**Hand-over note after the visit to the clinic group**

The customer runs rehabilitation clinics. It owns the legs, lends them to wearers and pays for every repair. It needs a left above-knee prosthetic leg with an electronically controlled knee, complete from socket to foot. Wearers swing the leg from the hip, so the knee only has to resist.

- **Volume:** 1,000 a year, each socket to its wearer's measure.
- **Wearer:** up to 150 kg. On stairs the knee must brake 150 N m.
- **Movement:** at least 105° of bend, for sitting and kneeling. Free swing to firm support within 0.1 s.
- **Loss of power:** the knee must resist bending by itself, yet still straighten.
- **Size:** knee centre settable from 440 to 460 mm above the ground, in the shoe. The shin must go under ordinary trousers: at most 105 mm wide and 115 mm deep.
- **Mass:** at most 4.5 kg without the shoe.
- **Running time:** 40 hours on a charge, with 12 hours of walking, 20 of standing or sitting and a night off the wearer.
- **Surroundings:** -10 to 40 °C, rain, sweat and street dirt. No swimming.
- **Must fit:** the clinics' alignment parts, which are the standard four-sided pyramid with M8 set screws above the knee and at the ankle, and the standard 34 mm tube. Each pyramid needs at least 4° of tilt each way. The foot goes into a size 41 shoe.
- **Standard:** ISO 10328 strength tests, including 50 N m of twist.
- **Service:** a technician changes the battery with hand tools and doesn't disturb the alignment.
- **Cost:** we should build it for no more than 6,000 euros, without fitting.

Processes and suppliers are open.

# The design

## What the wearer does to the leg

Three cases size the structure.

- **Toe:** 1500 N on the forefoot, 133 mm ahead of the tube, gives 199 N m. The straight knee must carry this on a stop.
- **Stairs:** 150 N m of braking while the knee bends.
- **Kneeling:** I take 1500 N acting 0.2 m from the knee, so 300 N m on the stop at full bend.

## Getting 150 N m of braking into a trouser leg

| Choice | Taken | Alternative | Why it loses |
|---|---|---|---|
| Hinge | one axle | four-bar linkage | four loaded pivots to wear, at the clinic's expense |
| Brake | oil cylinder | air cylinder | 6.6 kN at 1 MPa needs a 92 mm bore in a 105 mm shin |
| Brake form | round piston | rotary vane | straight edges and corners are hard to seal, and leakage lets the knee sink |
| Crank | 23 mm | 30 mm | stroke grows from 36 to 48 mm, while the closed length falls from 129 to 122 mm |
| Frame | aluminium casting | carbon laminate | hand lay-up on every leg |
| Frame | aluminium casting | milled billet | about 5 kg of stock for a frame under 1 kg |

The rod pin sits behind and above the knee axis, and the damper's lower pivot is 152 mm below that axis. The lever is 22.6 mm at 30° of bend, so 150 N m needs 6.6 kN. On a 25 mm bore (491 mm²) that is 13.5 MPa.

Past about 40° of bend the lever shrinks. A relief valve at 20 MPa caps the piston force at 9.8 kN, which holds 150 N m up to 86°. At 90° it holds 137 N m and at 110° only 55. More pressure would load every pivot. But a knee that gives way on stairs can make its wearer fall, so before release the bore must grow until 150 N m lasts to the deepest bend measured on stairs. The pivots, the frame round them and the reserve for cold oil must grow with it, and so must the shin, which has 14 mm of depth to spare.

## One block for oil, valves and accumulator

Cylinder and manifold are one piece of 7075, so no pressure joint can leak between them. The 4 mm barrel wall sees 20 × 12.5 / 4 = 63 MPa. At the wider gland bore the wall is 3.5 mm, which would give 74 MPa at the same pressure.

The entering 10 mm rod displaces oil. A 22 mm spring-loaded piston below the cylinder takes it up: 36.3 × (10/22)² = 7.5 mm of its 14 mm travel. Of the rest, 1.8 mm is reserve for cold oil and 4.7 mm is for hot oil.

Two rotary valves control bending and straightening separately, each with a check ball for the return flow. Opposed ports balance the pressure on each spool, so its small motor works only against the return spring and a seal: 23 + 4 = 27 N mm, against 40 N mm rated. At 1900°/s, 90° takes 47 ms.

The springs shut the flexion valve and open the extension valve. A dead battery should therefore leave a knee that resists bending and still straightens.

## Stops and pivots

When the knee is straight, the head lands on a ledge in the frame about 27 mm ahead of the axle: 199 N m / 27 mm = 7.4 kN. The ledge is 15 mm deep, runs into both ears on 6 mm radii and hands its load down the front wall through four gussets. Two polyurethane bumpers soften the landing.

At 120° the head meets a solid wedge on the damper, 24 mm from the axle. Kneeling puts 12.5 kN there. The wedge's face slopes 9°, so the force points at the lower pivot and doesn't bend the rod.

Each lower stub shaft then carries 6.25 kN, 4.1 mm from its fillet. On the 10 mm journal that is 263 MPa, so the shafts are hardened. The bush pressure is 6250 / (10 × 8) = 78 MPa.

The head turns on two sealed needle bearings on a hardened 15 mm axle.

## Shin, couplings and foot

The frame is a half shell, open behind, so the whole damper goes in from the rear. A plastic calf cover closes it with four screws. The clamp at the bottom takes the 34 mm tube 70 mm deep, and the tube may be drawn out until 40 mm remain.

The pyramids and receivers are tempered stainless 420. Titanium alloy would save some mass, but the cost aim goes against it. The receivers let the pyramids tilt 5° each way.

The foot is two bought carbon blades, with a rubber wedge over the heel and a soft shell. Their bending replaces an ankle hinge.

The socket is a printed shell with carbon tape wound wet around it. The shell gives the wearer's shape without a plaster mould, and the laminate carries the load. An anchor inside and a cup outside shut in its conical end.

## What each piece is made of

| Pieces | Material | Process |
|---|---|---|
| Socket shell | PETG | filament printed |
| Knee head, cylinder, motor plate, flexion stop | 7075-T6 | milled |
| Anchor, cup, gland, end cap, accumulator piston, clamp, tube | 7075-T6 | turned |
| Pyramids, receivers | stainless 420 | turned, milled, tempered |
| Piston rod, rod pin, stub shafts, sleeves, spools | stainless 420 | turned, hardened, ground where they run |
| Axle; piston | 100Cr6; C45 | turned; the axle hardened and ground |
| Couplings; pivot inserts | stainless 303; titanium grade 2 | turned |
| Frame | A356, T6 | gravity die cast, bored |
| Calf cover; ear liners | ABS; PA6-GF30 | injection moulded |
| Board case, lid, battery holder | PC-ABS V0 | injection moulded |
| Bumpers, side caps, foot shell | TPU | injection moulded |
| Rack and comb; heel wedge | NBR; NR | rubber moulded |
| Springs | spring and stainless steels | wound |
| Socket laminate | carbon fibre in epoxy | wound wet, cured cold |
| Controller board | FR4 | reflow soldered |

At 1,000 a year a permanent die pays for the frame. It asks for 1.5° of draft and a cavity that opens one way. Blades, gearmotors, bearings, seals, sensors and battery are bought.

## Power and leads

Walking takes 112 mA, rest 8 mA and the night 1 mA. So 12 × 112 + 20 × 8 + 8 × 1 = 1512 mAh, from a 2200 mAh pack.

The board lies in a sealed case. The damper's leads hang in loops below its lower pivot, and a rubber comb keeps their movement from the board. Battery, motors and load sensor part at sealed plugs right under the calf cover.

## Building and repairing it

1. Fit clamp, board, liners and battery to the empty frame.
2. Build and fill the damper, then pin the head to it.
3. Lay that unit in from behind; fit stub shafts, axle and pivot inserts.
4. Add tube and foot, mate the plugs, close the cover and couple the socket.

A battery change undoes the four cover screws and two holder screws, lifts the four plugs out of their rack and parts the battery's. The pyramids stay locked.

## Check against the brief

- **150 kg wearer, ISO 10328:** missed as drawn, and to be tested once two places are thicker. The frame beside the lower pivots is estimated at 122 MPa, against a fatigue limit of about 125 under pulsating load. The relief holes in the tube clamp are also close to theirs. These are the leg's thinnest margins, and too thin where a break means a fall: before release the frame beside the pivots and the clamp's wall round its holes must be thickened, by as much as the scatter in both metals' fatigue strength asks. The model still lacks this thickening, as well as the larger bore and all that must grow with it. The standard's static test forces lie well above 1500 N and have still to be worked through the whole leg.
- **50 N m twist:** to be tested; the head's collar should hold about 100. The tube clamp's grip must be calculated too.
- **150 N m braking:** met to 86° of bend, missed beyond.
- **105° bend:** met, 120°. Each new socket must keep 3 mm to the calf cover there.
- **0.1 s response:** 47 ms at the motor's rated speed; to be tested with cold oil.
- **Loss of power:** to be tested. The springs have to turn the unpowered gearheads.
- **Knee height:** met, 436 to 466 mm. Above 436 mm the tube no longer stands on the clamp's lip, so the clamp's grip alone carries the wearer; that is to be tested.
- **Shin size:** met as drawn, 92 × 101 mm; the larger damper must be laid out within 105 × 115 mm.
- **Mass:** estimated at 3.75 kg with shoe and sock. The cast frame and steel couplings may bring it to about 3.9 kg without them. Within 4.5 kg either way as drawn, but the thicker places and the larger damper aren't in these figures: to be added up before release, and weighed.
- **40 hours:** met by calculation for a new pack at room temperature, with 1512 of 2200 mAh. Not shown for an aged pack or at -10 °C, where the capacity left has to be measured.
- **-10 to 40 °C:** about 29 cm³ of oil shrinks by some 0.6 cm³ from 20 to -10 °C, or 1.6 mm of the 1.8 mm reserve. At 40 °C it swells by 0.4 cm³, or 1.1 of the 4.7 mm, before braking heats it further. To be tested.
- **Rain and dirt:** to be tested; electronics and plugs are sealed.
- **Pyramids, tube, shoe:** met, with 5° of tilt.
- **Battery change:** to be tested. The alignment stays locked, but the gearmotors hang behind the holder and reach at least 5 mm below its top, so holder and pack have to be tilted out bottom first. The board is harder to reach, since the damper lies behind it and has to come out first.
- **6,000 euros:** not costed; parts and labour must be priced before release. The cast frame, steel couplings, printed socket and bought blades serve it.

design.py (build123d, millimetres) builds the pieces and their assembly, and ends with product, the parts list, where each made piece names the folder of its shop programs. Its other words: bodies: what moves as one, the first standing still; joins: how the copies of a body hold; joints: a tree, each at 0 in the pose drawn; holds_by: the pair that keeps a setting, or hand, or load; stops: copies that meet at the end of a range; loops: pins that close a linkage; springs: their two ends; cables: drawn only; order: each copy with the way it comes from, and how far; show: about six seconds of the product at work; stands: false if it is held, hung or bolted down; mounted: what a wall, door or bench holds; bends: pressed aside as the other moves; yearly: how many are made in a year; spec: the ratings, loads, sizes and flows of such a product; drives: what moves each axis; tools: tool points with their payload. Part 1 of 4:

FILE: design.py
"""Left above-knee prosthetic leg with a single-axis hydraulic knee and two servo valves.

Knee and shin pieces have their origin on the knee axis: x across, y forward, z up the limb.
Damper pieces have theirs on the lower pivot, foot pieces on the ground under the tube.
"""

import math
from bisect import bisect
from functools import cache
from itertools import accumulate

from build123d import *


# ---------------------------------------------------------------- pose and linkage
KNEE_HEIGHT = 441.1
SHIN_TILT = 44
KNEE_BEND = 32
FULL_BEND = 120
TOE_OUT = 9
SOLE_DROP = 436  # knee axis to the ground
CRANK, CRANK_ANGLE = 23, 32  # the rod pin, behind and above the knee axis
PIVOT_Y, PIVOT_Z = 0, -152  # lower damper pivot
WEARER = 1500  # newtons: a wearer of up to 150 kg
KNEE_MOMENT, OIL_BAR = 150, 200  # newton metres on stairs; the relief valve holds them to 86 degrees of bend, and opens at 9.8 kN on the piston
LEAD = 0.5  # lead-in of bores and shafts
SEAL_LEAD, SEAL_ANGLE = 0.45, 30
PITCH = {2.5: 0.45, 3: 0.5, 4: 0.7, 5: 0.8, 6: 1, 8: 1.25}


def pin_at(bend):
    """The rod pin in the shin's y and z."""
    angle = math.radians(CRANK_ANGLE - bend)
    return -CRANK * math.cos(angle), CRANK * math.sin(angle)


def damper_at(bend):
    """The damper's length between its pivots, and how far it leans back."""
    y, z = pin_at(bend)
    return math.hypot(y - PIVOT_Y, z - PIVOT_Z), math.degrees(math.atan2(PIVOT_Y - y, z - PIVOT_Z))


PIN_Y, PIN_Z = pin_at(0)
LONGEST, SHORTEST = damper_at(0)[0], damper_at(FULL_BEND)[0]
POSED, POSED_LEAN = damper_at(KNEE_BEND)

# ---------------------------------------------------------------- bought units
NEEDLE_BEARING_BORE = 15  # shaft diameter, inside the needles
NEEDLE_BEARING_OD = 21  # outside diameter, once pressed in
NEEDLE_BEARING_L = 16  # width
NEEDLE_BEARING_SEAL = 2  # width of the lip seal at each end
NEEDLE_BEARING_NEEDLE = 2  # needle diameter
NEEDLE_BEARING_N = 20  # needles
NEEDLE_BEARING_WALL = 1.0  # cup wall
MOTOR_D, MOTOR_GEARS_L, MOTOR_L = 12, 17, 45  # gearhead, motor and potted encoder in one closed housing
MOTOR_NOSE, MOTOR_PITCH, MOTOR_NOSE_L = 10, 0.5, 3
MOTOR_SHAFT, MOTOR_SHAFT_L, MOTOR_TANG = 3, 3.5, 2
RELIEF_THREAD, RELIEF_VALVE_L, RELIEF_HEAD = 8, 12.4, (11, 2)
PLUG_D, PLUG_L = 8, 30  # a sealed in-line plug in its socket
PROBE_W, PROBE_T, PROBE_L, PROBE_BARREL, PROBE_LEAD = 6, 0.8, 11, (3.2, 7), 1.4  # a thermistor, potted in the barrel of an M3 ring lug

# ---------------------------------------------------------------- couplings: the standard four-sided prosthetic pyramid, M8 set screws
PYRAMID_TOP, PYRAMID_H, PYRAMID_FLANK, PYRAMID_BLANK = 17, 11, 14, 22
PYRAMID_ROOT = 2.5  # radius under each flank; it ends just short of the set screw's point
DOME_R = 25
RECEIVER_D, RECEIVER_H, RECEIVER_SEAT = 38, 14.5, 32
RECEIVER_POCKET, RECEIVER_CORNER, RECEIVER_DEEP = 23, 5, 12  # lets the pyramid tilt 5 degrees each way
SPIGOT_D, SPIGOT_PITCH, SPIGOT_L, SPIGOT_BORE = 30, 1.5, 14, 21
SET_SCREW_L, SET_SCREW_Z = 12, 6.5
CONNECTOR_D, CONNECTOR_PITCH, CONNECTOR_L = 36, 1.5, 11  # the standard threaded connector, M36 x 1.5; cut to 0.1 of play at most, which the collar has to close
CONNECTOR_HOLLOW = 24, 8
FOOT_PYRAMID_D, FOOT_PYRAMID_H = 42, 17.5
FOOT_BOLT_X, FOOT_BOLT_Y = 9.5, -9  # behind the tube's axis, clear of the keel's greatest moment


def dome_z(r):
    """Height of the dome at a radius, from the pyramid's neck."""
    return math.sqrt(DOME_R**2 - r**2) - math.sqrt(DOME_R**2 - (PYRAMID_BLANK / 2) ** 2)


def flank_at(z):
    """Half the pyramid's width at a height over its neck."""
    return PYRAMID_TOP / 2 - (PYRAMID_H - z) * math.tan(math.radians(PYRAMID_FLANK))


# ---------------------------------------------------------------- knee head
HEAD_W, HEAD_TOP, HEAD_HUB_R, HEAD_FILLET = 40, 28, 17, 4.5
LUG_R = 9.5
NOSE_Y, NOSE_Z, NOSE_R, NOSE_TOP, NOSE_BLEND = 34, -8, 40, 24, 9
COLLAR_D, COLLAR_H = 48, 10
COLLAR_TOP = HEAD_TOP + COLLAR_H
COLLAR_LUG_X, COLLAR_LUG_YS, COLLAR_SLIT = 31, (-8, 12), 1.5  # the front jaw is thicker, for the thread
COLLAR_SCREW, COLLAR_SCREW_L, COLLAR_SCREW_X = 5, 20, 26.5  # class 12.9 at 5 N m: 5 kN, with which the collar holds about 100 N m of twist
COLLAR_CLEAR, COLLAR_SPOT = 5.3, 9
COLLAR_RELIEF_X = 0  # the cut under the collar runs in to the middle
CONNECTOR_DEEP, CONNECTOR_TAPPED = 14.4, 12
SLOT_W, SLOT_Y, SLOT_TOP, SLOT_R = 14.4, -11.7, 22, 2
SLOT_STEP_Y, SLOT_STEP_Z = -10.3, -5.5  # deeper below, where the rod of the straight knee passes
FACET_Z = 29  # from here up, the back of the collar lies flat on the flexion stop
DRAIN_D, DRAIN_DEEP = 4, 9  # two holes round off the ends of the cut under the collar, and drain the connector
DRAIN_Z = HEAD_TOP - DRAIN_D / 2
WINDOW_D, WINDOW_Y, WINDOW_Z = 14, 20.5, 11  # saves weight
HUB_D, HUB_X = 26, 23
PIN_D, PIN_L = 8, 45
CIRCLIP_GROOVE, CIRCLIP_SLOT, CIRCLIP_T = 7.6, 0.9, 0.8  # DIN 471
BUMPER_D, BUMPER_L, BUMPER_PROUD, BUMPER_X, BUMPER_Y = 8, 6, 0.8, 11, 27
BUMPER_BODY, BUMPER_BEAD, BUMPER_GROOVE, BUMPER_GROOVE_W, BUMPER_LEDGE = 7.6, 8.8, 9, 1.2, 3.7
MAGNET_D, MAGNET_T = 34, 3.5
KNEE_NECK_Z = COLLAR_TOP - dome_z(CONNECTOR_D / 2)

# ---------------------------------------------------------------- knee axle
WASHER_D, WASHER_T, WASHER_SUNK = 24, 1, 0.5
WASHER_X = HUB_X - WASHER_SUNK
AXLE_L, AXLE_SCREW_L = 70, 16
INSERT_D, INSERT_FLANGE, INSERT_FLANGE_T, INSERT_PRESS = 25, 28, 2.5, 0.04
INSERT_X = WASHER_X + WASHER_T + 0.1
FLANGE_RELIEF = 0.4  # the left insert seats on its ear, the right one on the axle alone
RECESS_D, RECESS_X, PRY_D = 32, 38, 5
CAP_WALL, CAP_H, CAP_CROWN = 1.3, 4.8, 1
CAP_BEAD, CAP_GROOVE, CAP_GROOVE_W = RECESS_D + 1.2, RECESS_D + 1.6, 1.6

# ---------------------------------------------------------------- shin
FRAME_L, FRAME_WALL, COVER_WALL = 288, 3, 2.3
SEAM_Y = -22  # at the knee axis; the seam runs straight to the tube's axis
# depth under the knee axis, half width, back, front, fullness in front and behind
SHIN_SECTIONS = [(-24, 41, -50, 32, 5, 3), (0, 44, -55, 35, 5, 3), (45, 46, -62, 37, 4.2, 3), (88, 46, -64, 37, 3.6, 3), (125, 43, -59, 36, 3.4, 2.8),
                 (165, 38, -48, 34, 3.1, 2.5), (205, 33, -36, 32, 2.8, 2.2), (245, 29, -29, 30, 2.5, 2.1), (FRAME_L + 2, 27, -27, 29, 2.3, 2)]
EAR_R, EAR_X, EAR_FOOT, EAR_FADE = 21, 31.5, -23, 12
EAR_BEVEL_X, EAR_ANGLE = 38.5, 42  # each ear narrows toward its rim; its round ends at that angle in front
EAR_SEAM_D, EAR_SEAM_DEEP = 2, 0.6  # a round groove across the back of each ear, at its foot
CAST_DRAFT = 1.5
LEDGE_Y, LEDGE_T, LEDGE_W, LEDGE_STEP, LEDGE_FILLET = 21, 15, 42, 1, 6  # the extension stop, a beam from ear to ear
GUSSET_XS, GUSSET_T, GUSSET_TOP, GUSSET_Z, HAUNCH_Y = (-16.5, -5.5, 5.5, 16.5), 3.5, -16, -46, 29.5  # lead its load down the front wall
RIM_Z, RIM_SLOPE = -46, 50  # the cover's upper edge, where it meets the seam
RIM_LIP, RIM_STEP = 4, 0.8  # a lip stands back along it
RING_H, SLEEVE_D = 35, 40
TRUNNION_X, TRUNNION_BOSS, TRUNNION_SEAT, TRUNNION_BACK = 23, 26, 35, -13
BRIDGE_Y = 25.5  # ties the two trunnion bosses together across the front wall
# The flanks' rear edges carry the toe's moment in tension. They sweep into the clamp's ring on two radii, one seen from behind and one from the side
RUN_OUT_R, SWEEP_R, SWEEP_Z, FLANK_BACK = 18, 45, -222, -28
BEAD_LINE = [(9, -255), (21, -238, -RUN_OUT_R), (25, -218), (25.8, -205), (30.4, -163), (41.9, -118)]  # x and z of the thick flanks, which lap into the cover below the trunnions
SEAT_DEEP = 49  # the sleeve's seat is bored on through the run-outs
LUG_W, LUG_T, LUG_LAP, LUG_PLAY, LUG_SCREW, LUG_ZS = 8, 5, 10, 0.1, 5.5, (-74, -270)  # cover screws
LAP_PLAY = 0.6  # between cover and casting, away from the screws
LINER_X, LINER_WALL, LINER_WAIST, LINER_TAIL, LINER_DRAFT = 24.6, 1.8, -17, -45, 1
SENSOR_SIZE, SENSOR_Z = (3, 12, 10), -20
SENSOR_X = LINER_X + LINER_WALL + SENSOR_SIZE[0] / 2
CLAMP_D, CLAMP_L, CLAMP_SLIT, CLAMP_RELIEF_Y, CLAMP_RELIEF_Z = 53, 26, 1.5, 4, -3.25
CLAMP_RELIEF_D, CLAMP_RELIEF_DEEP = 5, 12  # two holes round off the ends of the cut that frees the jaws
CLAMP_LINE_DEEP = 0.3  # a line down the collar's back, to set the foot by
CLAMP_SCREW_Y, CLAMP_SCREW_ZS, CLAMP_SEAT_X = 21.5, (-9.5, -19.5), 7
TUBE_D, TUBE_WALL, TUBE_INSERTED = 34, 3, 70  # the standard 34 mm prosthetic tube; it is cut to stand on the clamp's lip, and may be drawn out to 40
TUBE_BOSS_L, TUBE_BLEND, CLAMP_LIP = 17, 6, 2  # the wall is thicker round the thread
GAUGE_SIZE, GAUGE_Z = (8, 6), 25

# ---------------------------------------------------------------- electronics
BOARD_W, BOARD_L, BOARD_T, BOARD_CORNER, BOARD_Y, BOARD_Z = 46, 80, 1.6, 2, 24.5, -87
BOARD_HOLES = [(x, y) for x in (-19, 19) for y in (-27, 36)]
BOSS_D, BOARD_TAPPED, HOLDER_TAPPED = 7, 5, 8
CASE_W, CASE_L, CASE_WALL, CASE_UNDER, CASE_OVER = 47.6, 98, 1.5, 0.8, 5.5  # inside; 8.4 behind each plug: 5 for the cores to gather, and the sheath's end
LEAD_PLAY = 0.2  # round each sheath in the wall, for the sealant
LID_RIB_Y, LID_RIB_T, LID_RIB_H = 41.2, 1, 1.8  # a rib in the lid stands behind the plugs' shoulders, over their cores, so that none can work out
CASE_Y = BOARD_Y + CASE_UNDER + CASE_WALL
BEEPER, SOUND_D, MEMBRANE = (-14, 16), 3.5, (8, 0.2)  # a membrane lets the sound out of the lid, and no water in
# place of each socket on the board, its ways, and which way its mouth points
SOCKETS = {"J1": (-6.8, -36.5, 3, -1), "J2": (-16.6, -36.5, 8, -1), "J3": (17.6, -36.5, 6, -1), "J4": (8.2, -36.5, 4, -1), "J5": (0.4, -36.5, 2, -1), "J6": (-10, 36.5, 4, 1)}
PACK_W, PACK_T, PACK_L, PACK_R, PACK_Y, PACK_Z = 34, 21.5, 52, 3, 20, -213  # two 103450 cells, face to face
HOLDER_WALL, HOLDER_Y, HOLDER_PLAY = 1.6, 10, 0.3
HOLDER_EAR_X, HOLDER_EAR_Z, HOLDER_EAR_R, HOLDER_EAR_W = 21.9, -199, 3.1, 12
PACK_RIB_ZS, PACK_RIB_T = (-198, -228), 4
LOOM_Y, LOOM_Z, LOOM_BEND = BOARD_Y - BOARD_T - 1.5, -182.7, 8  # the leads pass under the damper and rise in front of it
LOOP_Y, LOOP_Z = -23, -229  # those of damper and battery hang in loops behind the in-line plugs
COMB_W, COMB_T, COMB_H, COMB_SLIT = 42, 7, 6, 0.7
LEADS = {"J1": 1.8, "J2": 2.4, "J3": 2.2, "J4": 1.8, "J5": 1.6, "J6": 1.6}  # diameter of each sheathed lead
RACK_XS = {"J2": -14.4, "J1": -4.8, "J4": 4.8, "J3": 14.4}  # the in-line plugs stand behind the battery, right under the calf cover
RACK_W, RACK_T, RACK_H, RACK_Z, RACK_MOUTH = 41, 9, 8, -212, 6.8
RACK_Y = PACK_Y - PACK_T - HOLDER_WALL
PLUG_Y = RACK_Y - 1.5 - PLUG_D / 2
PORT_D, PORT_L, PORT_FLANGE, PORT_Z = 8, 6, 11, -174

# ---------------------------------------------------------------- damper
BORE_D, ROD_D = 25, 10
EYE_R, EYE_W, EYE_FLARE, EYE_FILLET = 7.5, 14, 5.5, 3
BUSH_D, EYE_BUSH_L = 10, 12
PIVOT_D, PIVOT_BUSH_D, PIVOT_BUSH_L, PIVOT_DEEP = 10, 12, 8, 8.8
BORE_RING, SLEEVE_RING, FOOT_RING = (23, 1.8), (9.5, 1.5), (10.5, 1.5)  # bore and cord of the still seals; NBR, 90 Shore A
SPOOL_RING = (2.9, 1.78)  # 70 Shore A, on the spool's thin stem: 4 N mm of drag
RING_GROOVE = 2.5
GLIDE_DEEP, GLIDE_GROOVE, GLIDE_FREE = 4.9, 2.2, 2.75  # ISO 7425-1 groove of the PTFE seals on both pistons
BARREL_D, TAIL_D = 33, 28
BODY_TOP, BODY_BOTTOM, BORE_FLOOR = 109.5, -14, 38
BLOCK_W, BLOCK_BACK, BLOCK_FRONT, BLOCK_BOTTOM, BLOCK_R = 37, -35, -12, 21, 2
SLOPE_Y, SLOPE_Z = -26, 84
GABLE_X, GABLE_Z, GABLE_Y = 10, 88, -15  # the block narrows toward the rod
RELIEF_YS, RELIEF_ZS, RELIEF_DEEP, RELIEF_R = (-32, -17), (61, 82), 20, 4.5  # saves weight
BAND_W, BAND_T, BAND_H = 44, 18, 18
GLAND_THREAD, GLAND_THREAD_L, GLAND_FLANGE, GLAND_FLANGE_T, GLAND_L, GLAND_NOSE, GLAND_NOSE_L = 28, 8, 31, 5, 20, 20, 4
GLAND_RING_Z, GLAND_RING_ROOT = -13.5, 23.2  # keeps the oil from the thread
GLAND_BORE, GLAND_BORE_L = 26, 20.5  # wider than the working bore down past the upper port, so that the piston's seal meets no edge
WIPER_D, WIPER_L, SEAL_D, SEAL_L, GUIDE_L = 15, 3, 16, 4, 10
STOP_D, STOP_T, STOP_HOLE, STOP_BACK, STOP_FILLET = 27, 8.5, 11.5, -25.5, 2.2
# The stop's face is square to the line to the lower pivot: its load goes into the trunnions and leaves the rod straight, 24 mm from the knee axis.
STOP_SLOPE, STOP_BEVEL = 9, 3.5
STOP_EAR, STOP_SEAT, STOP_CLEAR, STOP_TAPPED = 6.6, 1.3, 3.4, 5
STOP_RECESS = GLAND_FLANGE + 0.2, GLAND_FLANGE_T + 0.05  # the gland's flange locates it
STOP_SCREWS = [(side * 14.8, -11.5) for side in (-1, 1)]
GLAND_SPANNER_X = 10.5
PISTON_L, PISTON_RING_Z, PISTON_BAND_Z, BAND_L, BAND_WALL, SPANNER_X = 12, -7.9, -3.2, 4, 1.5, 7.3
ROD_THREAD = 8
ROD_L = round(LONGEST - (BODY_TOP - GLAND_L - 1), 1)
STORE_D, STORE_TOP = 22, 32  # the accumulator
STORE_PISTON_L, STORE_NOSE, STORE_SPIGOT = 7, (13, 4.5), 11
STORE_RECESS = 9, 7.7  # room for the relief valve
STORE_TAPPED = 8  # M4: a screw through the end cap holds the piston back while the damper is filled
STORE_TRAVEL, STORE_RESERVE = 14, 1.8  # filled at 20 C: the rod's oil takes 7.5, the reserve lasts to -15 C, and the other 4.7 to 110 C
END_THREAD, END_CAP_L, END_CAP_FLANGE_T, END_CAP_FLOOR, END_CAP_POCKET = 24, 7, 12.5, 3, 20
STORE_SPRING_D, STORE_WIRE, STORE_COILS, STORE_FREE = 19.4, 2.8, 7, 52  # 40 N on the rod of the straight knee, 59 N at the end of a swing
VALVE_X, VALVE_Y, VALVE_D, VALVE_DEEP, VALVE_TURN = 9.5, -23.5, 12, 37, 90
VALVE_FOOT, VALVE_FOOT_L = 13, 11.4  # wider up past the gallery, so that no ring passes a cross hole
RISER_D, RISER_Y, RISER_TOP = 8, -21.7, 92
PORT_X, PORT_BORE, LOWER_PORT_Z, UPPER_PORT_Z, UPPER_PORT_Y, PORT_END = 7, 4, 40.5, 91.3, -31.2, -7.5
PROBE_Z, PROBE_TAPPED = 56, 5  # the thermistor lies on the block's back between the two valves, where the heat arises
GALLERY_Z, GALLERY_END, FILL_THREAD = 29.5, -22, 10
SPOOL_D, SPOOL_PLAY, SPOOL_BOTTOM, SPOOL_TOP, SPOOL_BORE, SPOOL_FLOOR = 6, 0.01, -4, 23.7, 3.2, 7.2  # each spool is ground to its honed sleeve, 0.008 to 0.012 under it, for oil of ISO VG 15
SPOOL_STEM, SPOOL_SHOULDER, SPOOL_RING_Z, SPOOL_TANG, TANG_L = 2.9, 2.6, 1.3, 1.5, 2.5
METER_W, METER_DEEP, METER_ANGLES = 0.5, 0.35, (24, 62)  # a groove trails each inlet and fades out: 0.35 mm2 at 49 degrees of turn, none at 87
SPOOL_NECK, SPOOL_NECK_L = 4.6, 3  # keeps the outlet open at every angle
COUPLING_D, COUPLING_TOP, COUPLING_FLANGE, COUPLING_FLANGE_ZS, SLOT_PLAY = 5.2, -1.5, 9.2, (-10.6, -9.1), 0.06
RETURN_WIRE, RETURN_R, RETURN_COILS, RETURN_PITCH, RETURN_BEND, RETURN_LEG, RETURN_PRELOAD = 0.6, 3.5, 9, 0.65, 1, 1.1, 110  # 13 N mm at rest, 23 at the far end
OUTLET_D, OUTLET_Z, INLET_D, INLET_Z = 2.8, 8.6, 2.5, 19.5
SLEEVE_L, SLEEVE_NECK, SLEEVE_FLANGE, SLEEVE_FLANGE_T, SLEEVE_DEEP = 35.5, 9, 14.5, 1.5, 24
SLEEVE_LANDS, SLEEVE_RING_ZS = (5.7, 11.5, 16), (3.6, 13.7)
BALL_D, SEAT_D, POCKET_D, POCKET_Z, KEEPER_D, KEEPER_L, KEEPER_Z = 4, 3.2, 5.2, 27, 1.5, 8, 33.2
CLOCK_Y, CLOCK_DEEP, CLOCK_L = -4.9, 1.1, 12  # a pin in the motor plate keeps each sleeve from turning, and is the coupling's stop
CHECK_SPRING_D, CHECK_WIRE, CHECK_COILS, CHECK_FREE, CHECK_LIFT = 3.8, 0.25, 4, 4.4, 1.5
PLATE_T, PLATE_WEB, PLATE_SCREWS = 14.5, 1.3, [(side * 15.3, y) for side in (-1, 1) for y in (-31.6, -15.4)]
STUB_THREAD, STUB_HEAD, STUB_HEAD_T, STUB_KEY, STUB_FILLET = 14, 17, 3, 6, 1
STUB_RECESS = STUB_HEAD + 0.5
POINT = math.tan(math.radians(31))  # height of a drill's point over its radius
SEAT_Z = POCKET_Z - (POCKET_D - SEAT_D) / 2 * POINT
BALL_Z = SEAT_Z + math.sqrt(BALL_D**2 - SEAT_D**2) / 2
CHECK_SPRING_Z = BALL_Z + math.sqrt(BALL_D**2 - (CHECK_SPRING_D - 2 * CHECK_WIRE) ** 2) / 2
CHECK_SPRING_L = KEEPER_Z - KEEPER_D / 2 - CHECK_SPRING_Z
STORE_RATIO = (ROD_D / STORE_D) ** 2
STORE_IN = STORE_RESERVE + (LONGEST - POSED) * STORE_RATIO
STORE_PISTON_Z = STORE_TOP - STORE_NOSE[1] - STORE_PISTON_L - STORE_IN
STORE_SEAT_Z = BODY_BOTTOM - END_CAP_FLANGE_T + END_CAP_FLOOR
STORE_SPRING_L = STORE_PISTON_Z - STORE_SEAT_Z

# ---------------------------------------------------------------- socket
SOCKET_Z = KNEE_NECK_Z + RECEIVER_H
SILICONE_T, SILICONE_CUFF, SOCKET_PLAY = 3, 33, 0.1  # the liner's cuff stands 15 to 20 over the brim
# A printed shell gives the shape, and a carbon laminate round it carries the load. Their conical end is shut in between a cup outside, which takes the wearer's weight, and the anchor inside.
CUP_R, CUP_ANGLE, CUP_H, CUP_WALL, CUP_FLOOR, SOCKET_END = 26, 37, 20, 3, 3, 4.5
CONE_TOP, CONE_WRAP, BOWL_R = 21, 2.5, 7
# height over the cup's underside, half width, back, front, tilt, and how far in the laminate and the whole wall reach; the brim is high at the hip and low under the pelvis
SOCKET_SECTIONS = [(29, 43, -42, 43, 0, 2.3, 5.5), (45, 49, -42.5, 54.5, 0, 2, 5.3), (75, 57, -47, 66, 0, 1.7, 4.9), (120, 65, -57, 72, 4, 1.4, 4.5),
                   (165, 72, -66, 75, 9, 1.4, 4.5), (208, 79, -73, 77, 14, 1.4, 4.5)]  # set forward, so that its back clears the calf at full bend even with the pyramid tilted
FLARE_R, FLARE_ANGLES = 25, (8, 19, 30, 41, 52)  # the brim bells out, and its edge is rolled
BRIM_W, BRIM_EDGE, BRIM_R = 15, 4.5, 3
BRIM_BACKED, BRIM_WRAP = 0.7, 0.8  # the laminate backs this share of the flare, and thins out under it
ANCHOR_D, ANCHOR_RIM, ANCHOR_H, ANCHOR_LAND = 38, 62, 29, 4
ANCHOR_GLUE, ANCHOR_SEAT = 0.25, 0.25  # the socket's seat is this much wider and higher, for the glue
ANCHOR_DEEP, ANCHOR_FLOOR, ANCHOR_DISH = 17.5, 20, (17, 22.5)
KEYS, KEY_W, KEY_R = 4, 10, 24.5  # ribs of the socket stand in notches of the anchor, against twist
VENT_D, VENT_BOSS, VENT_BOSS_H, VENT_FOOT, VENT_Z, VENT_ANGLE = 16, 28, 8, (58, 36), 62, 50  # the suction valve, in front on the inner side

# ---------------------------------------------------------------- foot
KEEL_T, KEEL_W, KEEL_START, KEEL_SPLIT, KEEL_SPLIT_Y = 7, 54, (-46, 46), 6, 106
KEEL_RUNS = [76, (60, -22), 46, (78, 28), 44]  # the underside: straights, and arcs as radius and angle
KEEL_TOP_RUNS = [76, (67, -22), 22, (70, -3), 22, (70, 30), 42]  # the top; the keel thins with its moment, and gives 8 with the wearer on its ball, 21 near its tip
KEEL_ROOT_R, KEEL_TOE_R = 20, 20
PLAIN_WASHERS = {6: (6.4, 12, 1.6), 8: (8.4, 16, 1.6)}  # ISO 7089: they spread the bolts' load on the carbon
HEEL_T, HEEL_W, HEEL_LAP, HEEL_R = 4, 48, 28, 22
HEEL_RUNS = [HEEL_LAP, (43, 37.5), 48, (43, -30), 9]
HEEL_BOLT_X = 11
WEDGE_W, WEDGE_YS = 38, (-43, -18.5)  # 50 Shore A, right over the heel: it takes two thirds of the heel strike off the leaf, and gives 7
SHELL_PLAY, SHELL_RIB, LIP_Y, LIP_T = 0.2, 2.8, -46.5, 2.5  # a lip snaps over the end of the heel leaf
POCKET_RIB_X, POCKET_Y = 13, 158  # ribs make a pocket for the keel's toe
SHELL_WALL, SHELL_TOP, SOCK_T, SOCK_TOP, SOCK_SLOPE = 2.8, 60, 1, 99, 14
CHEEK_Y, CHEEK_H, RAIL_Y, RAIL_H = -26, 32, 132, 28  # cross ribs beside the heel leaf, and lengthwise ones beside the keel's toe, which slide off the last
FOOT_ROWS = [(-61, -33, 32, 20, 124, (2.7, 7), 32), (-15, -34, 32, 20, 126, (2.9, 7), 32), (20, -37, 32, 19, 122, (3.2, 7), 32), (55, -39, 33, 17.4, 88, (2.9, 7), 30),
             (90, -41, 38, 15.2, 62, (2.6, 7), 29), (125, -43, 44, 14.4, 48, (2.6, 7), 28), (194, -42, 44, 16.4, 44, (2.8, 7), 29)]
FOOT_ENDS = dict(start=(30, "dome"), end=(44, "dome"))
FOOT_NECK_Z = KEEL_START[1] + KEEL_T + FOOT_PYRAMID_H
TUBE_Z = FOOT_NECK_Z + RECEIVER_H - SOLE_DROP
TUBE_L = round(TUBE_INSERTED - FRAME_L - CLAMP_L - TUBE_Z, 1)

# ---------------------------------------------------------------- shoe
SOLE_ROWS = [(-70, -39, 41, 0, 32, (6, 7), 11), (-15, -39, 39, 0, 32, (6, 7), 11), (25, -41, 35, 0, 30, (6, 5), 14), (62, -43, 36, 0, 28, (6, 5), 14), (105, -47, 45, 0, 26, (6, 7), 10),
             (135, -49, 51, 1, 26, (6, 7), 11), (160, -48, 50, 4, 28, (6, 7), 13), (180, -41, 43, 9, 30, (6, 6), 16), (193, -30, 32, 13, 33, (6, 6), 19), (201, -14, 16, 16, 35, (6, 6), 22)]
FOOTBED = [(-90, 20), (-15, 20), (55, 17), (120, 14), (160, 15.6), (190, 20), (220, 28)]
ARCH_X, ARCH_Y, ARCH_R, ARCH_LEAN = 25, 72, 100, 38
TREAD_LINE = [(-90, 4), (-15, 3.5), (55, 3.5), (120, 3.5), (160, 7.5), (190, 15.5), (220, 25)]
UPPER_WALL, UPPER_PLAY = 2.5, 0.8
COLLAR_LINE = [(-80, 98), (-56, 84), (-35, 70), (-8, 70), (18, 84), (42, 104), (52, 150)]
SIPE_W, SIPE_DEEP, SIPE_PITCH, SIPE_SHARES = 1.4, 1.2, 21, (0.24, 0.43, 0.61, 0.79)
HEEL_GROOVES = [(-58, 46, 5), (-12, 26, 6), (27, 18, 6)]  # along the middle: place, length, width
PADS = [(-22, -5, 17, 16), (-22, 17, 14, 14), (22, 17, 12, 14), *((x, y, 12, 14) for y in (122.5, 143.5, 164.5) for x in (-35, -15.5, 2.5, 21, 38))]  # place and size of each lug
PIPING_W, PIPING_H = 2.2, 0.7
PANEL_W, PANEL_Z, PANEL_H = 56, 32, 32  # the mesh panel on the heel
MESH_D, MESH_PITCH, MESH_Y, MESH_Z, MESH_BORDER = 1.6, 7, 0, 50, 5  # perforations: in it, in an arch round it, and on both quarters
LACE_YS, LACE_W, LACE_D = range(56, 117, 12), 36, 4

UP = (Align.CENTER, Align.CENTER, Align.MIN)
DOWN = (Align.CENTER, Align.CENTER, Align.MAX)
DOWN_SHIN = Plane((0, 0, 0), x_dir=(0, 0, -1), z_dir=(0, 1, 0))
ALONG_FOOT = Plane((0, 0, 0), x_dir=(0, 1, 0), z_dir=(0, 0, 1))


# ================================================================ lofted skins
def section(x, y0, y1, z0, z1, n, mid, slope, side):
    """The outline across X at x: y0 to y1 wide at height mid, z0 to z1 high. n: 2 an ellipse, 3 full, 6 nearly square; (above, below) if they differ. Both halves lean in from mid by slope, the draft."""
    y, half, edges = (y0 + y1) / 2, (y1 - y0) / 2, []
    for high, power in zip((z1 - mid, z0 - mid), n if isinstance(n, tuple) else (n, n)):
        if abs(high) < 1e-6:
            edges.append(Edge.make_line((x, y1, mid), (x, y0, mid)))
            continue
        lean = min(slope * abs(high), 0.6 * half)
        turns = [k * math.pi / 400 for k in range(401)]
        rise = [abs(math.sin(t)) ** (2 / power) if 0 < k < 400 else 0 for k, t in enumerate(turns)]
        fine = [(x, y + (half - lean * r) * math.copysign(abs(math.cos(t)) ** (2 / power), math.cos(t)), mid + high * r) for t, r in zip(turns, rise)]
        run = [0, *accumulate(map(math.dist, fine, fine[1:]))]
        spots = [(bisect(run, s := run[-1] * k / 12) - 1, s) for k in range(1, 12)]
        points = [fine[0], *(tuple(a + (b - a) * (s - run[i]) / (run[i + 1] - run[i]) for a, b in zip(fine[i], fine[i + 1])) for i, s in spots), fine[-1]]
        ways = [Vector(0, -lean, way * high).normalized() * (run[-1] / 12) for way in (1, -1)]
        edges.append(Edge.make_spline(points, ways, parameters=list(range(13)), scale=False))
    return Wire([edges[side < 0], Edge.make_line((x, y0, mid), (x, y1, mid))] if side else edges)


def rounded(s, depth, how):
    """Rows that close the end s over depth: a "dome", a barrel about "y" or "z" (which narrows at its tip, for draft), or "flat" with an edge of that radius."""
    x, y0, y1, z0, z1, n, mid = s
    y, out = (y0 + y1) / 2, []
    for f in (0.12, 0.2, 0.3, 0.4, 0.5, 0.6, 0.7, 0.8, 0.87, 0.93, 0.97, 0.99, 1):
        fy, fz = {"dome": (f, f), "y": (1, f), "z": (f, 1 - (1 - f) ** 4 * 1.3), "flat": (1, 1)}[how]
        edge = abs(depth) * (1 - f) * (how == "flat")
        out.append((x + depth * (1 - math.sqrt(1 - f * f)), y + (y0 - y) * fy + edge, y + (y1 - y) * fy - edge, mid + (z0 - mid) * fz + edge, mid + (z1 - mid) * fz - edge, n, mid))
    return out


def even(rows):
    """Rows at even steps, on curves that pass through the given ones and never overshoot them: a loft through uneven sections bulges."""
    flat = [(*r[:5], *(r[5] if isinstance(r[5], tuple) else (r[5], r[5])), r[6]) for r in rows]
    steps = [math.hypot(b[0] - a[0], max(abs(v - u) for u, v in zip(a[1:5], b[1:5]))) for a, b in zip(flat, flat[1:])]
    rates = [[(v - u) / h for u, v in zip(a, b)] for a, b, h in zip(flat, flat[1:], steps)]
    slopes = [rates[0], *([2 * p * q / (p + q) if p * q > 0 else 0 for p, q in zip(a, b)] for a, b in zip(rates, rates[1:])), rates[-1]]
    out, count = [], min(max(round(sum(steps) / 15), 20), 40)
    for i in range(count):
        s, k = i * sum(steps) / (count - 1), 0
        while k < len(steps) - 1 and s > steps[k]:
            s, k = s - steps[k], k + 1
        t, h = s / steps[k], steps[k]
        r = [(1 + 2 * t) * (1 - t) ** 2 * a + t * (1 - t) ** 2 * h * p + t * t * (3 - 2 * t) * b + t * t * (t - 1) * h * q for a, b, p, q in zip(flat[k], flat[k + 1], slopes[k], slopes[k + 1])]
        out.append((*r[:5], (r[5], r[6]), r[7]))
    return out


def laid(rows, wall, start, end, past):
    rows = [(*r[:5], r[5] if len(r) > 5 else 2.5, r[6] if len(r) > 6 else (r[3] + r[4]) / 2) for r in rows]
    if wall:
        slope = lambda k, i: (rows[min(k + 1, len(rows) - 1)][i] - rows[max(k - 1, 0)][i]) / (rows[min(k + 1, len(rows) - 1)][0] - rows[max(k - 1, 0)][0])
        rows = [(r[0], *(r[i] + wall * math.hypot(1, slope(k, i)) * (1 if i % 2 else -1) for i in range(1, 5)), *r[5:]) for k, r in enumerate(rows)]
    for way, how in ((1, start), (-1, end)):
        first, rest = (rows[0], rows[1:]) if way > 0 else (rows[-1], rows[-2::-1])
        first = (first[0] + way * (wall if how else -past * bool(wall)), *first[1:])
        rows = ((rounded(first, way * max(how[0] - wall, 1), how[1]) if how else [first]) + rest)[::way]
    return even(rows)


def body(rows, wall=0.0, start=None, end=None, side=0, past=1.0, draft=1.5, at=Plane.XY):
    """A smooth solid along X through rows (x, y0, y1, z0, z1, n, mid); n and mid may be left off; mid = z0 (a flat bottom) is for solid bodies with square or dome ends only.
    start, end: (depth, "dome", "y", "z" or "flat") closes that end inside the first or last x, round or with an edge radius, and the next row lies further in than depth; None cuts it square and leaves it open.
    With wall: the room inside, which runs past an open end. side: 1 or -1 gives only what lies above or below mid; a room then reaches 1 past it, so that a half shell is the one less the other. at: where X, Y and Z lie."""
    rows = [(*r[:6], r[6] - side * bool(wall)) for r in laid(rows, wall, start, end, past)]
    near = [(rows[max(k - 1, 0)], rows[min(k + 1, len(rows) - 1)]) for k in range(len(rows))]
    steep = [min(math.hypot(1, max(abs(b[1] - a[1]), abs(b[2] - a[2])) / (b[0] - a[0])), 4) for a, b in near]
    return Solid.make_loft([at * section(*r, math.tan(math.radians(draft)) * s, side) for r, s in zip(rows, steep)])


# ================================================================ sketches and cutters that several pieces share
def outline(points, plane=Plane.XY):
    """A closed sketch through the points; a third number is the radius of the arc that arrives there."""
    with BuildSketch(plane) as sketch:
        with BuildLine():
            for a, b in zip(points, points[1:] + points[:1]):
                if len(b) > 2:
                    RadiusArc(a[:2], b[:2], b[2])
                elif math.dist(a[:2], b) > 1e-6:
                    Line(a[:2], b)
        make_face()
    return sketch.sketch


def half_section(outside, inside=None):
    """The half section of a turned piece: both lists run upward as radius and height."""
    inside = inside or [(0, outside[0][1]), (0, outside[-1][1])]
    back = [(*a[:2], *(-r for r in b[2:])) for a, b in zip(inside, inside[1:] + [()])]
    return outline(outside + back[::-1], Plane.XZ)


def groove(d, root, z, width):
    """The four corners of a groove in a turned outline."""
    return [(d / 2, z - width / 2), (root / 2, z - width / 2), (root / 2, z + width / 2), (d / 2, z + width / 2)]


def lead_length(wider=SEAL_LEAD):
    return wider / math.tan(math.radians(SEAL_ANGLE))


def polar(r, angle):
    return r * math.cos(math.radians(angle)), r * math.sin(math.radians(angle))


def hole(*steps, lead=0, point=False, over=0):
    """A stepped hole from z = 0 down: each step is a diameter, the depth at which it ends and, if a seal enters it, the width of its lead-in."""
    mouth = steps[0][0] / 2
    points, top = [(0, over), (mouth + lead, over), (mouth + lead, 0)], lead
    for d, depth, *wider in steps:
        points += [(d / 2 + w, -top) for w in wider] + [(d / 2, -top - lead_length(sum(wider))), (d / 2, -depth)]
        top = depth
    with BuildPart() as cutter:
        revolve(outline(points + [(0, -top - point * POINT * steps[-1][0] / 2)], Plane.XZ), Axis.Z)
    return cutter.part


def drilled_depth(d, depth):
    return depth + 2 * PITCH[d]


def tapped(d, depth, over=0):
    """A blind hole with a coarse thread."""
    return hole((d, depth), (d - PITCH[d], drilled_depth(d, depth)), point=True, over=over)


def countersunk(d, clear, depth, sunk=0):
    """The seat of an ISO 10642 screw."""
    return hole((clear, depth), lead=(2.24 * d - clear) / 2 + sunk, over=2)


def facing(origin, normal):
    return Plane(origin, z_dir=normal)


def sides(x, y=0, z=0):
    """Two planes that face left and right."""
    return [Plane((side * x, y, z), x_dir=(0, side, 0), z_dir=(side, 0, 0)) for side in (-1, 1)]


def on_skin(skin, start, way):
    """The plane that touches a skin where a ray from inside leaves it."""
    point, normal = max(skin.find_intersection_points(Axis(start, way)), key=lambda hit: (hit[0] - Vector(start)).dot(Vector(way)))
    return Plane(point, z_dir=normal)


def drafted(points, y0, y1, draft=CAST_DRAFT):
    """A rib with that outline in x and z at y0, which widens toward y1."""
    with BuildPart() as rib:
        face = outline(points, Plane.XZ.offset(-y0)).face()
        extrude(face if face.normal_at().Y > 0 else -face, amount=y1 - y0, taper=-draft)
    return rib.part


def nearest(sketch, *point):
    return sketch.vertices().sort_by_distance(point)[0]


def rectangle(x0, x1, z0, z1):
    return [(x0, z0), (x1, z0), (x1, z1), (x0, z1)]


def boss(x, z, y0, d=BOSS_D, length=20):
    """A cast boss with its top at y0, which runs forward into the wall."""
    return Solid.make_cone(d / 2, d / 2 + length * math.tan(math.radians(2 * CAST_DRAFT)), length, facing((x, y0, z), (0, 1, 0)))


# ================================================================ socket
def cup_r(z):
    """The cup's inside radius at a height."""
    return CUP_R + (z - SOCKET_END) * math.tan(math.radians(CUP_ANGLE))


ANCHOR_OUTSIDE = [(ANCHOR_D / 2 - LEAD, CUP_FLOOR), (ANCHOR_D / 2, CUP_FLOOR + LEAD), (ANCHOR_D / 2, CUP_FLOOR + ANCHOR_LAND), (ANCHOR_RIM / 2, ANCHOR_H - ANCHOR_LAND), (ANCHOR_RIM / 2, ANCHOR_H)]
ANCHOR_CUP = [(ANCHOR_DISH[0], ANCHOR_FLOOR), (ANCHOR_DISH[1], ANCHOR_H)]
ANCHOR_TAPPED = SPIGOT_L + 1
CUP_OUTSIDE = [(cup_r(0) + CUP_WALL, 0), (cup_r(CUP_H - 1.5) + CUP_WALL, CUP_H - 1.5), (cup_r(CUP_H - 1.5) + CUP_WALL, CUP_H)]
CUP_INSIDE = [(SPIGOT_D / 2 + 0.25, 0), (SPIGOT_D / 2 + 0.25, CUP_FLOOR), (ANCHOR_D / 2 + 0.05, CUP_FLOOR), (ANCHOR_D / 2 + 0.05, SOCKET_END), (CUP_R, SOCKET_END), (cup_r(CUP_H), CUP_H)]
BRIM = SOCKET_SECTIONS[-1]
FLARE = [Vector(*polar(FLARE_R, angle)) - Vector(*polar(FLARE_R, FLARE_ANGLES[0])) for angle in FLARE_ANGLES]  # outward (as a negative inset) and upward from the last section
BRIM_INSET, BRIM_H = BRIM[6] - BRIM_W, FLARE[-1].Y


def key_plan(play=0):
    with BuildSketch() as plan:
        with PolarLocations(KEY_R + KEY_W, KEYS):
            SlotOverall(2 * (KEY_W - play), KEY_W - 2 * play)
    return plan.sketch


def socket_ring(section, inset=0, rise=0):
    """An ellipse so far inside a section of the socket, and so far over it."""
    z, half, back, front, tilt = section[:5]
    with BuildSketch(Plane.XY.offset(z + rise).rotated((0, tilt, 0))) as ring:
        with Locations((0, (back + front) / 2)):
            Ellipse(half - inset, (front - back) / 2 - inset)
    return ring.sketch.face()


@cache
def socket_skin(wrap=0, play=0):
    """The laminate's outside or, with wrap = 1, its inside."""
    radii = {z: cup_r(z) - ANCHOR_GLUE - wrap * CONE_WRAP - play for z in (SOCKET_END, CONE_TOP)}
    rings = [socket_ring(section, wrap * section[5] + play) for section in SOCKET_SECTIONS]
    share = 1 if wrap else BRIM_BACKED
    flared = BRIM[5] + share * (BRIM_INSET - SOCKET_PLAY - BRIM[5]) + (play if wrap else -BRIM_WRAP)
    with BuildPart() as skin:
        loft([*(socket_ring((z, r, -r, r, 0)) for z, r in radii.items()), rings[0]], ruled=True)
        loft(rings)
        loft([rings[-1], socket_ring(BRIM, flared, share * (BRIM_H - BRIM_EDGE))])
    return skin.part


def socket_room(play=0, cuff=0):
    """The room for the stump, which ends in a bowl on the anchor's rim."""
    rings = [socket_ring(section, section[6] + play) for section in SOCKET_SECTIONS]
    with BuildPart() as room:
        loft(rings)
        fillet(room.faces().sort_by(Axis.Z)[0].edges(), BOWL_R)
        if cuff:
            loft([rings[-1], socket_ring(BRIM, BRIM[6] + play - cuff * math.tan(math.radians(FLARE_ANGLES[0])), cuff)])
    return room.part


@cache
def vent_plane():
    return on_skin(socket_skin(), (0, 0, VENT_Z), (*polar(1, VENT_ANGLE), 0)).offset(2)


def vent_boss(play=0):
    """Its foot is drawn out along the socket, so that its underside prints without support."""
    top = Plane(vent_plane().origin, x_dir=(*polar(1, VENT_ANGLE + 90), 0), z_dir=vent_plane().z_dir)
    with BuildPart() as mound:
        with BuildSketch(top.offset(-VENT_BOSS_H)):
            Ellipse(*(size / 2 + play for size in VENT_FOOT), rotation=90)
        with BuildSketch(top):
            with Locations(Rot(0, 0, 90)):
                Circle(VENT_BOSS / 2 + play)
        loft()
    return mound.part


def make_socket():  # printed to the wearer's measure
    with BuildPart() as socket:
        add([socket_skin(1, SOCKET_PLAY), vent_boss()])
        loft([socket_ring(BRIM, BRIM_INSET, rise) for rise in (BRIM_H - BRIM_EDGE, BRIM_H)])
        add(socket_room(), mode=Mode.SUBTRACT)
        loft([socket_ring(BRIM, BRIM[6] + step.X, step.Y) for step in FLARE], mode=Mode.SUBTRACT)
        fillet(socket.faces().filter_by(GeomType.PLANE).sort_by(Axis.Z)[-1].edges(), BRIM_R)
        add(anchor_seat(), mode=Mode.SUBTRACT)
        with Locations(vent_plane()):
            add(hole((VENT_D + 0.4, 12)), mode=Mode.SUBTRACT)
    return socket.part


def anchor_seat():
    with BuildPart() as seat:
        revolve(half_section([(r + ANCHOR_GLUE, z + ANCHOR_SEAT) for r, z in ANCHOR_OUTSIDE]), Axis.Z)
        extrude(key_plan(ANCHOR_GLUE), amount=2 * ANCHOR_H, mode=Mode.SUBTRACT)
    return seat.part


def make_laminate():  # carbon tape wound wet on the sanded shell, lengthwise and crosswise, and cured cold under vacuum; it runs down into the cup
    with BuildPart() as laminate:
        add(socket_skin())
        add([socket_skin(1), vent_boss(SOCKET_PLAY)], mode=Mode.SUBTRACT)
    return laminate.part


def make_liner():
    with BuildPart() as liner:
        add(socket_room(SOCKET_PLAY, SILICONE_CUFF))
        revolve(half_section(ANCHOR_CUP), Axis.Z)  # the pad under the stump's end
        with Locations((0, 0, SILICONE_T)):
            add(socket_room(SILICONE_T, SILICONE_CUFF), mode=Mode.SUBTRACT)
    return liner.part


def make_suction_valve():
    with BuildPart() as valve:
        revolve(half_section([(VENT_D / 2, -5.5), (VENT_D / 2, 0), (12, 0), (12, 3), (10, 5), (5, 5), (5, 7), (4, 8)], [(2, -5.5), (2, 3), (0, 3), (0, 8)]), Axis.Z)
    return valve.part


def make_anchor():  # the receiver draws it onto the cup's floor; it holds the socket down, takes its twist and keeps the suction
    with BuildPart() as anchor:
        revolve(half_section(ANCHOR_OUTSIDE, [(0, CUP_FLOOR), (0, ANCHOR_FLOOR), *ANCHOR_CUP]), Axis.Z)
        extrude(key_plan(), amount=ANCHOR_H, mode=Mode.SUBTRACT)
        with Locations(facing((0, 0, 0), (0, 0, -1))):
            add(hole((SPIGOT_D, ANCHOR_TAPPED), (SPIGOT_D - SPIGOT_PITCH, ANCHOR_DEEP)), mode=Mode.SUBTRACT)
    return anchor.part


def make_socket_cup():  # stands on the receiver's shoulder
    with BuildPart() as cup:
        revolve(half_section(CUP_OUTSIDE, CUP_INSIDE), Axis.Z)
    return cup.part


RECEIVER_FOOT = dome_z(RECEIVER_SEAT / 2)
RECEIVER_END = RECEIVER_H + SPIGOT_L
RECEIVER_OUTSIDE = [(RECEIVER_D / 2 - 1, RECEIVER_FOOT), (RECEIVER_D / 2, RECEIVER_FOOT + 1), (RECEIVER_D / 2, RECEIVER_H),
                    *groove(SPIGOT_D, SPIGOT_D - 2.2, RECEIVER_H + 1.5, 3)[1:], (SPIGOT_D / 2, RECEIVER_END - 1), (SPIGOT_D / 2 - 1, RECEIVER_END)]
RECEIVER_INSIDE = [(RECEIVER_SEAT / 2, RECEIVER_FOOT), (SPIGOT_BORE / 2, dome_z(SPIGOT_BORE / 2), -DOME_R), (SPIGOT_BORE / 2, RECEIVER_END)]
FLANKS = [Rot(0, 0, 90 * k) * Pos(flank_at(SET_SCREW_Z), 0, SET_SCREW_Z) * Rot(0, 90 + PYRAMID_FLANK, 0) for k in range(4)]

def receiver_pocket():
    with BuildSketch() as pocket:
        RectangleRounded(RECEIVER_POCKET, RECEIVER_POCKET, RECEIVER_CORNER)
    return pocket.sketch


def make_receiver():
    with BuildPart() as receiver:
        revolve(half_section(RECEIVER_OUTSIDE, RECEIVER_INSIDE), Axis.Z)
        extrude(receiver_pocket(), amount=RECEIVER_DEEP, both=True, mode=Mode.SUBTRACT)
        with Locations(*FLANKS):
            Cylinder(4, 2 * SET_SCREW_L, align=UP, mode=Mode.SUBTRACT)
    return receiver.part


def pyramid_top(d):
    """The turned outline from the dome's rim up to the blank of the pyramid."""
    return [(d / 2, dome_z(d / 2)), (PYRAMID_BLANK / 2, 0, -DOME_R), (PYRAMID_BLANK / 2, PYRAMID_H - LEAD), (PYRAMID_BLANK / 2 - LEAD, PYRAMID_H)]


ROOT_X = flank_at(0) + PYRAMID_ROOT / math.tan(math.radians(90 - PYRAMID_FLANK) / 2)  # where the root's radius meets the floor
ROOT_Z = PYRAMID_ROOT * (1 + math.sin(math.radians(PYRAMID_FLANK)))  # and the flank


def pyramid_flanks():
    top = PYRAMID_H + 1
    with BuildPart() as waste:
        extrude(outline([(flank_at(ROOT_Z), ROOT_Z), (ROOT_X, 0, -PYRAMID_ROOT), (PYRAMID_BLANK, 0), (PYRAMID_BLANK, top), (flank_at(top), top)], Plane.XZ), amount=PYRAMID_BLANK, both=True)
    return waste.part


KNEE_PYRAMID_FOOT = dome_z(CONNECTOR_D / 2) - CONNECTOR_L
KNEE_PYRAMID_OUTSIDE = [(CONNECTOR_D / 2 - 1, KNEE_PYRAMID_FOOT), (CONNECTOR_D / 2, KNEE_PYRAMID_FOOT + 1), *pyramid_top(CONNECTOR_D)]
FOOT_PYRAMID_OUTSIDE = [(FOOT_PYRAMID_D / 2 - LEAD, -FOOT_PYRAMID_H), (FOOT_PYRAMID_D / 2, LEAD - FOOT_PYRAMID_H), *pyramid_top(FOOT_PYRAMID_D)]
FOOT_BOLT_TAPPED = 10


def make_knee_pyramid():
    with BuildPart() as pyramid:
        revolve(half_section(KNEE_PYRAMID_OUTSIDE), Axis.Z)
        with PolarLocations(0, 4):
            add(pyramid_flanks(), mode=Mode.SUBTRACT)
        with Locations(facing((0, 0, KNEE_PYRAMID_FOOT), (0, 0, -1))):
            add(hole(CONNECTOR_HOLLOW), mode=Mode.SUBTRACT)
    return pyramid.part


def make_foot_pyramid():
    with BuildPart() as pyramid:
        revolve(half_section(FOOT_PYRAMID_OUTSIDE), Axis.Z)
        with PolarLocations(0, 4):
            add(pyramid_flanks(), mode=Mode.SUBTRACT)
        with Locations(*[facing((side * FOOT_BOLT_X, FOOT_BOLT_Y, -FOOT_PYRAMID_H), (0, 0, -1)) for side in (-1, 1)]):
            add(tapped(8, FOOT_BOLT_TAPPED), mode=Mode.SUBTRACT)
    return pyramid.part


# ================================================================ knee head and axle
COLLAR_SEAT = facing((COLLAR_SCREW_X, COLLAR_LUG_YS[0], COLLAR_TOP - COLLAR_H / 2), (0, -1, 0))
COLLAR_LUG_W = COLLAR_LUG_YS[1] - COLLAR_LUG_YS[0]
DRAINS = [facing((COLLAR_RELIEF_X, side * (COLLAR_D / 2 + 1), DRAIN_Z), (0, side, 0)) for side in (-1, 1)]
PIN_BORE = PIN_D + 0.02
BUMPER_DEEP = BUMPER_L - BUMPER_PROUD
BEARING_SEAT = NEEDLE_BEARING_OD - 0.04  # R6, as a drawn cup needs in light metal
FACET_ANGLE = FULL_BEND - 90 - damper_at(FULL_BEND)[1] - STOP_SLOPE
FACET = [(-COLLAR_D / 2 + (z - FACET_Z) * math.tan(math.radians(FACET_ANGLE)), z) for z in (FACET_Z, COLLAR_TOP + 1)]
WASHER_SEAT = WASHER_D + 0.1
BEARING_X = WASHER_X - 0.3 - NEEDLE_BEARING_L


def head_side():
    """The head seen from the side, in y and z."""
    top = COLLAR_D / 2
    with BuildSketch() as side:
        add(outline([(top, HEAD_TOP), (-top, HEAD_TOP), (-top, PIN_Z), (0, NOSE_Z), (NOSE_Y, NOSE_Z), (top, NOSE_TOP, -NOSE_R)]))
        Circle(HEAD_HUB_R)
        with Locations((PIN_Y, PIN_Z)):
            Circle(LUG_R)
        for corner in ((-top, PIN_Z + LUG_R), (-HEAD_HUB_R, PIN_Z - LUG_R), (HEAD_HUB_R, NOSE_Z)):
            fillet(nearest(side, *corner), HEAD_FILLET)
        fillet(nearest(side, top, NOSE_TOP), NOSE_BLEND)
        fillet(nearest(side, NOSE_Y, NOSE_Z), 1.5)
    return side.sketch


def collar_plan():
    with BuildSketch() as plan:
        Circle(COLLAR_D / 2)
        with Locations((COLLAR_LUG_X / 2, sum(COLLAR_LUG_YS) / 2)):
            RectangleRounded(COLLAR_LUG_X, COLLAR_LUG_W, 1)
        fillet(plan.vertices().filter_by(lambda v: 0 < v.X < COLLAR_D / 2 and round(v.Y, 2) in COLLAR_LUG_YS), 2.2)
    return plan.sketch


def make_head():
    with BuildPart() as head:
        extrude(Plane.YZ * head_side(), amount=HEAD_W / 2, both=True)
        Cylinder(HUB_D / 2, 2 * HUB_X, rotation=(0, 90, 0))
        extrude(Plane.XY.offset(HEAD_TOP) * collar_plan(), amount=COLLAR_H)
        extrude(outline([*FACET, (-COLLAR_D / 2, COLLAR_TOP + 1)], Plane.YZ), amount=COLLAR_D / 2, both=True, mode=Mode.SUBTRACT)
        for floor, top in ((SLOT_Y, SLOT_TOP), (SLOT_STEP_Y, SLOT_STEP_Z)):  # room for the rod eye, and for the rod
            with BuildSketch(Plane.XZ.offset(-floor)):
                with Locations((0, top)):
                    RectangleRounded(SLOT_W, 2 * SLOT_TOP + 10, SLOT_R, align=(Align.CENTER, Align.MAX))
            extrude(amount=30, mode=Mode.SUBTRACT)
        Cylinder(BEARING_SEAT / 2, 4 * HUB_X, rotation=(0, 90, 0), mode=Mode.SUBTRACT)
        with Locations((0, WINDOW_Y, WINDOW_Z)):
            Cylinder(WINDOW_D / 2, 2 * HEAD_W, rotation=(0, 90, 0), mode=Mode.SUBTRACT)
        with Locations(*sides(WASHER_X)):
            Cylinder(WASHER_SEAT / 2, 1, align=UP, mode=Mode.SUBTRACT)
            add(hole((BEARING_SEAT, 1), lead=0.3), mode=Mode.SUBTRACT)
        with Locations(*sides(HEAD_W / 2, PIN_Y, PIN_Z)):
            add(hole((PIN_BORE, HEAD_W / 2), lead=0.3), mode=Mode.SUBTRACT)
        with Locations((0, 0, COLLAR_TOP)):
            add(hole((CONNECTOR_D, CONNECTOR_TAPPED), (CONNECTOR_D - CONNECTOR_PITCH, CONNECTOR_DEEP)), mode=Mode.SUBTRACT)
        with Locations((COLLAR_RELIEF_X, 0, HEAD_TOP - COLLAR_SLIT)):  # frees the collar's jaws
            Box(COLLAR_D, 2 * COLLAR_D, COLLAR_SLIT, align=(Align.MIN, Align.CENTER, Align.MIN), mode=Mode.SUBTRACT)
        with Locations((COLLAR_D / 2, 0, HEAD_TOP - COLLAR_SLIT)):
            Box(COLLAR_D / 2, COLLAR_SLIT, 2 * COLLAR_H, align=UP, mode=Mode.SUBTRACT)
        with Locations(COLLAR_SEAT):
            Cylinder(COLLAR_SPOT / 2, COLLAR_SCREW, align=UP, mode=Mode.SUBTRACT)
            add(hole((COLLAR_CLEAR, -COLLAR_LUG_YS[0]), (COLLAR_SCREW, COLLAR_LUG_W + 1)), mode=Mode.SUBTRACT)
        with Locations(*DRAINS):
            add(hole((DRAIN_D, DRAIN_DEEP), point=True), mode=Mode.SUBTRACT)
        with Locations(*[facing((side * BUMPER_X, BUMPER_Y, NOSE_Z), (0, 0, -1)) for side in (-1, 1)]):
            add(hole((BUMPER_D, BUMPER_LEDGE), (BUMPER_GROOVE, BUMPER_LEDGE + BUMPER_GROOVE_W), (BUMPER_D, BUMPER_DEEP), lead=0.3), mode=Mode.SUBTRACT)
    return head.part


BUMPER_BARB_Z = BUMPER_PROUD + BUMPER_LEDGE + 0.1
BUMPER_OUTSIDE = [(BUMPER_BODY / 2 - 1.6, 0), (BUMPER_BODY / 2, 1.6), (BUMPER_BODY / 2, BUMPER_BARB_Z), (BUMPER_BEAD / 2, BUMPER_BARB_Z), (BUMPER_BEAD / 2, BUMPER_BARB_Z + 0.4), (BUMPER_BODY / 2, BUMPER_L)]


def make_bumper():
    with BuildPart() as bumper:
        revolve(half_section(BUMPER_OUTSIDE), Axis.Z)
    return bumper.part


def plain_shaft(d, length):
    return [(d / 2 - LEAD, -length / 2), (d / 2, LEAD - length / 2), (d / 2, length / 2 - LEAD), (d / 2 - LEAD, length / 2)]


AXLE_D, AXLE_TAPPED = NEEDLE_BEARING_BORE - 0.01, 13
AXLE_OUTSIDE = plain_shaft(AXLE_D, AXLE_L)
PIN_GROOVE_Z = HEAD_W / 2 + 0.05 + CIRCLIP_SLOT / 2
PIN_SHANK = PIN_D - 0.03
PIN_OUTSIDE = [*plain_shaft(PIN_SHANK, PIN_L)[:2], *(p for side in (-1, 1) for p in groove(PIN_SHANK, CIRCLIP_GROOVE, side * PIN_GROOVE_Z, CIRCLIP_SLOT)), *plain_shaft(PIN_SHANK, PIN_L)[2:]]


def make_axle():  # the needles run on it; it lies shut in between the bearings' seals and the inserts
    with BuildPart() as axle:
        revolve(half_section(AXLE_OUTSIDE), Axis.Z)
        with Locations(*[facing((0, 0, side * AXLE_L / 2), (0, 0, side)) for side in (-1, 1)]):
            add(tapped(6, AXLE_TAPPED), mode=Mode.SUBTRACT)
    return axle.part


def make_rod_pin():
    with BuildPart() as pin:
        revolve(half_section(PIN_OUTSIDE), Axis.Z)
    return pin.part


INSERT_END = RECESS_X + INSERT_FLANGE_T
INSERT_SHANK, INSERT_PILOT, INSERT_BORE = INSERT_D + INSERT_PRESS, INSERT_D - 0.1, NEEDLE_BEARING_BORE + 0.02
INSERT_OUTSIDE = [(INSERT_PILOT / 2 - 0.3, INSERT_X), (INSERT_PILOT / 2, INSERT_X + 0.3), (INSERT_PILOT / 2, EAR_X - 1), (INSERT_SHANK / 2, EAR_X - 0.5), (INSERT_SHANK / 2, RECESS_X),
                  (INSERT_FLANGE / 2, RECESS_X), (INSERT_FLANGE / 2, INSERT_END)]
INSERT_INSIDE = [(INSERT_BORE / 2 + LEAD, INSERT_X), (INSERT_BORE / 2, INSERT_X + LEAD), (INSERT_BORE / 2, AXLE_L / 2), (3.3, AXLE_L / 2), (3.3, INSERT_END - 3.42), (6.72, INSERT_END)]


def make_pivot_insert():  # pressed into the ear, and clamped to the axle by its screw; z counts from the middle of the knee
    with BuildPart() as insert:
        revolve(half_section(INSERT_OUTSIDE, INSERT_INSIDE), Axis.Z)
    return insert.part


CAP_D = RECESS_D - 0.1


def crown(r, z):
    """A flat dome from that rim to the axis."""
    return [(r, z), (0, z + CAP_CROWN, -(r**2 + CAP_CROWN**2) / (2 * CAP_CROWN))]
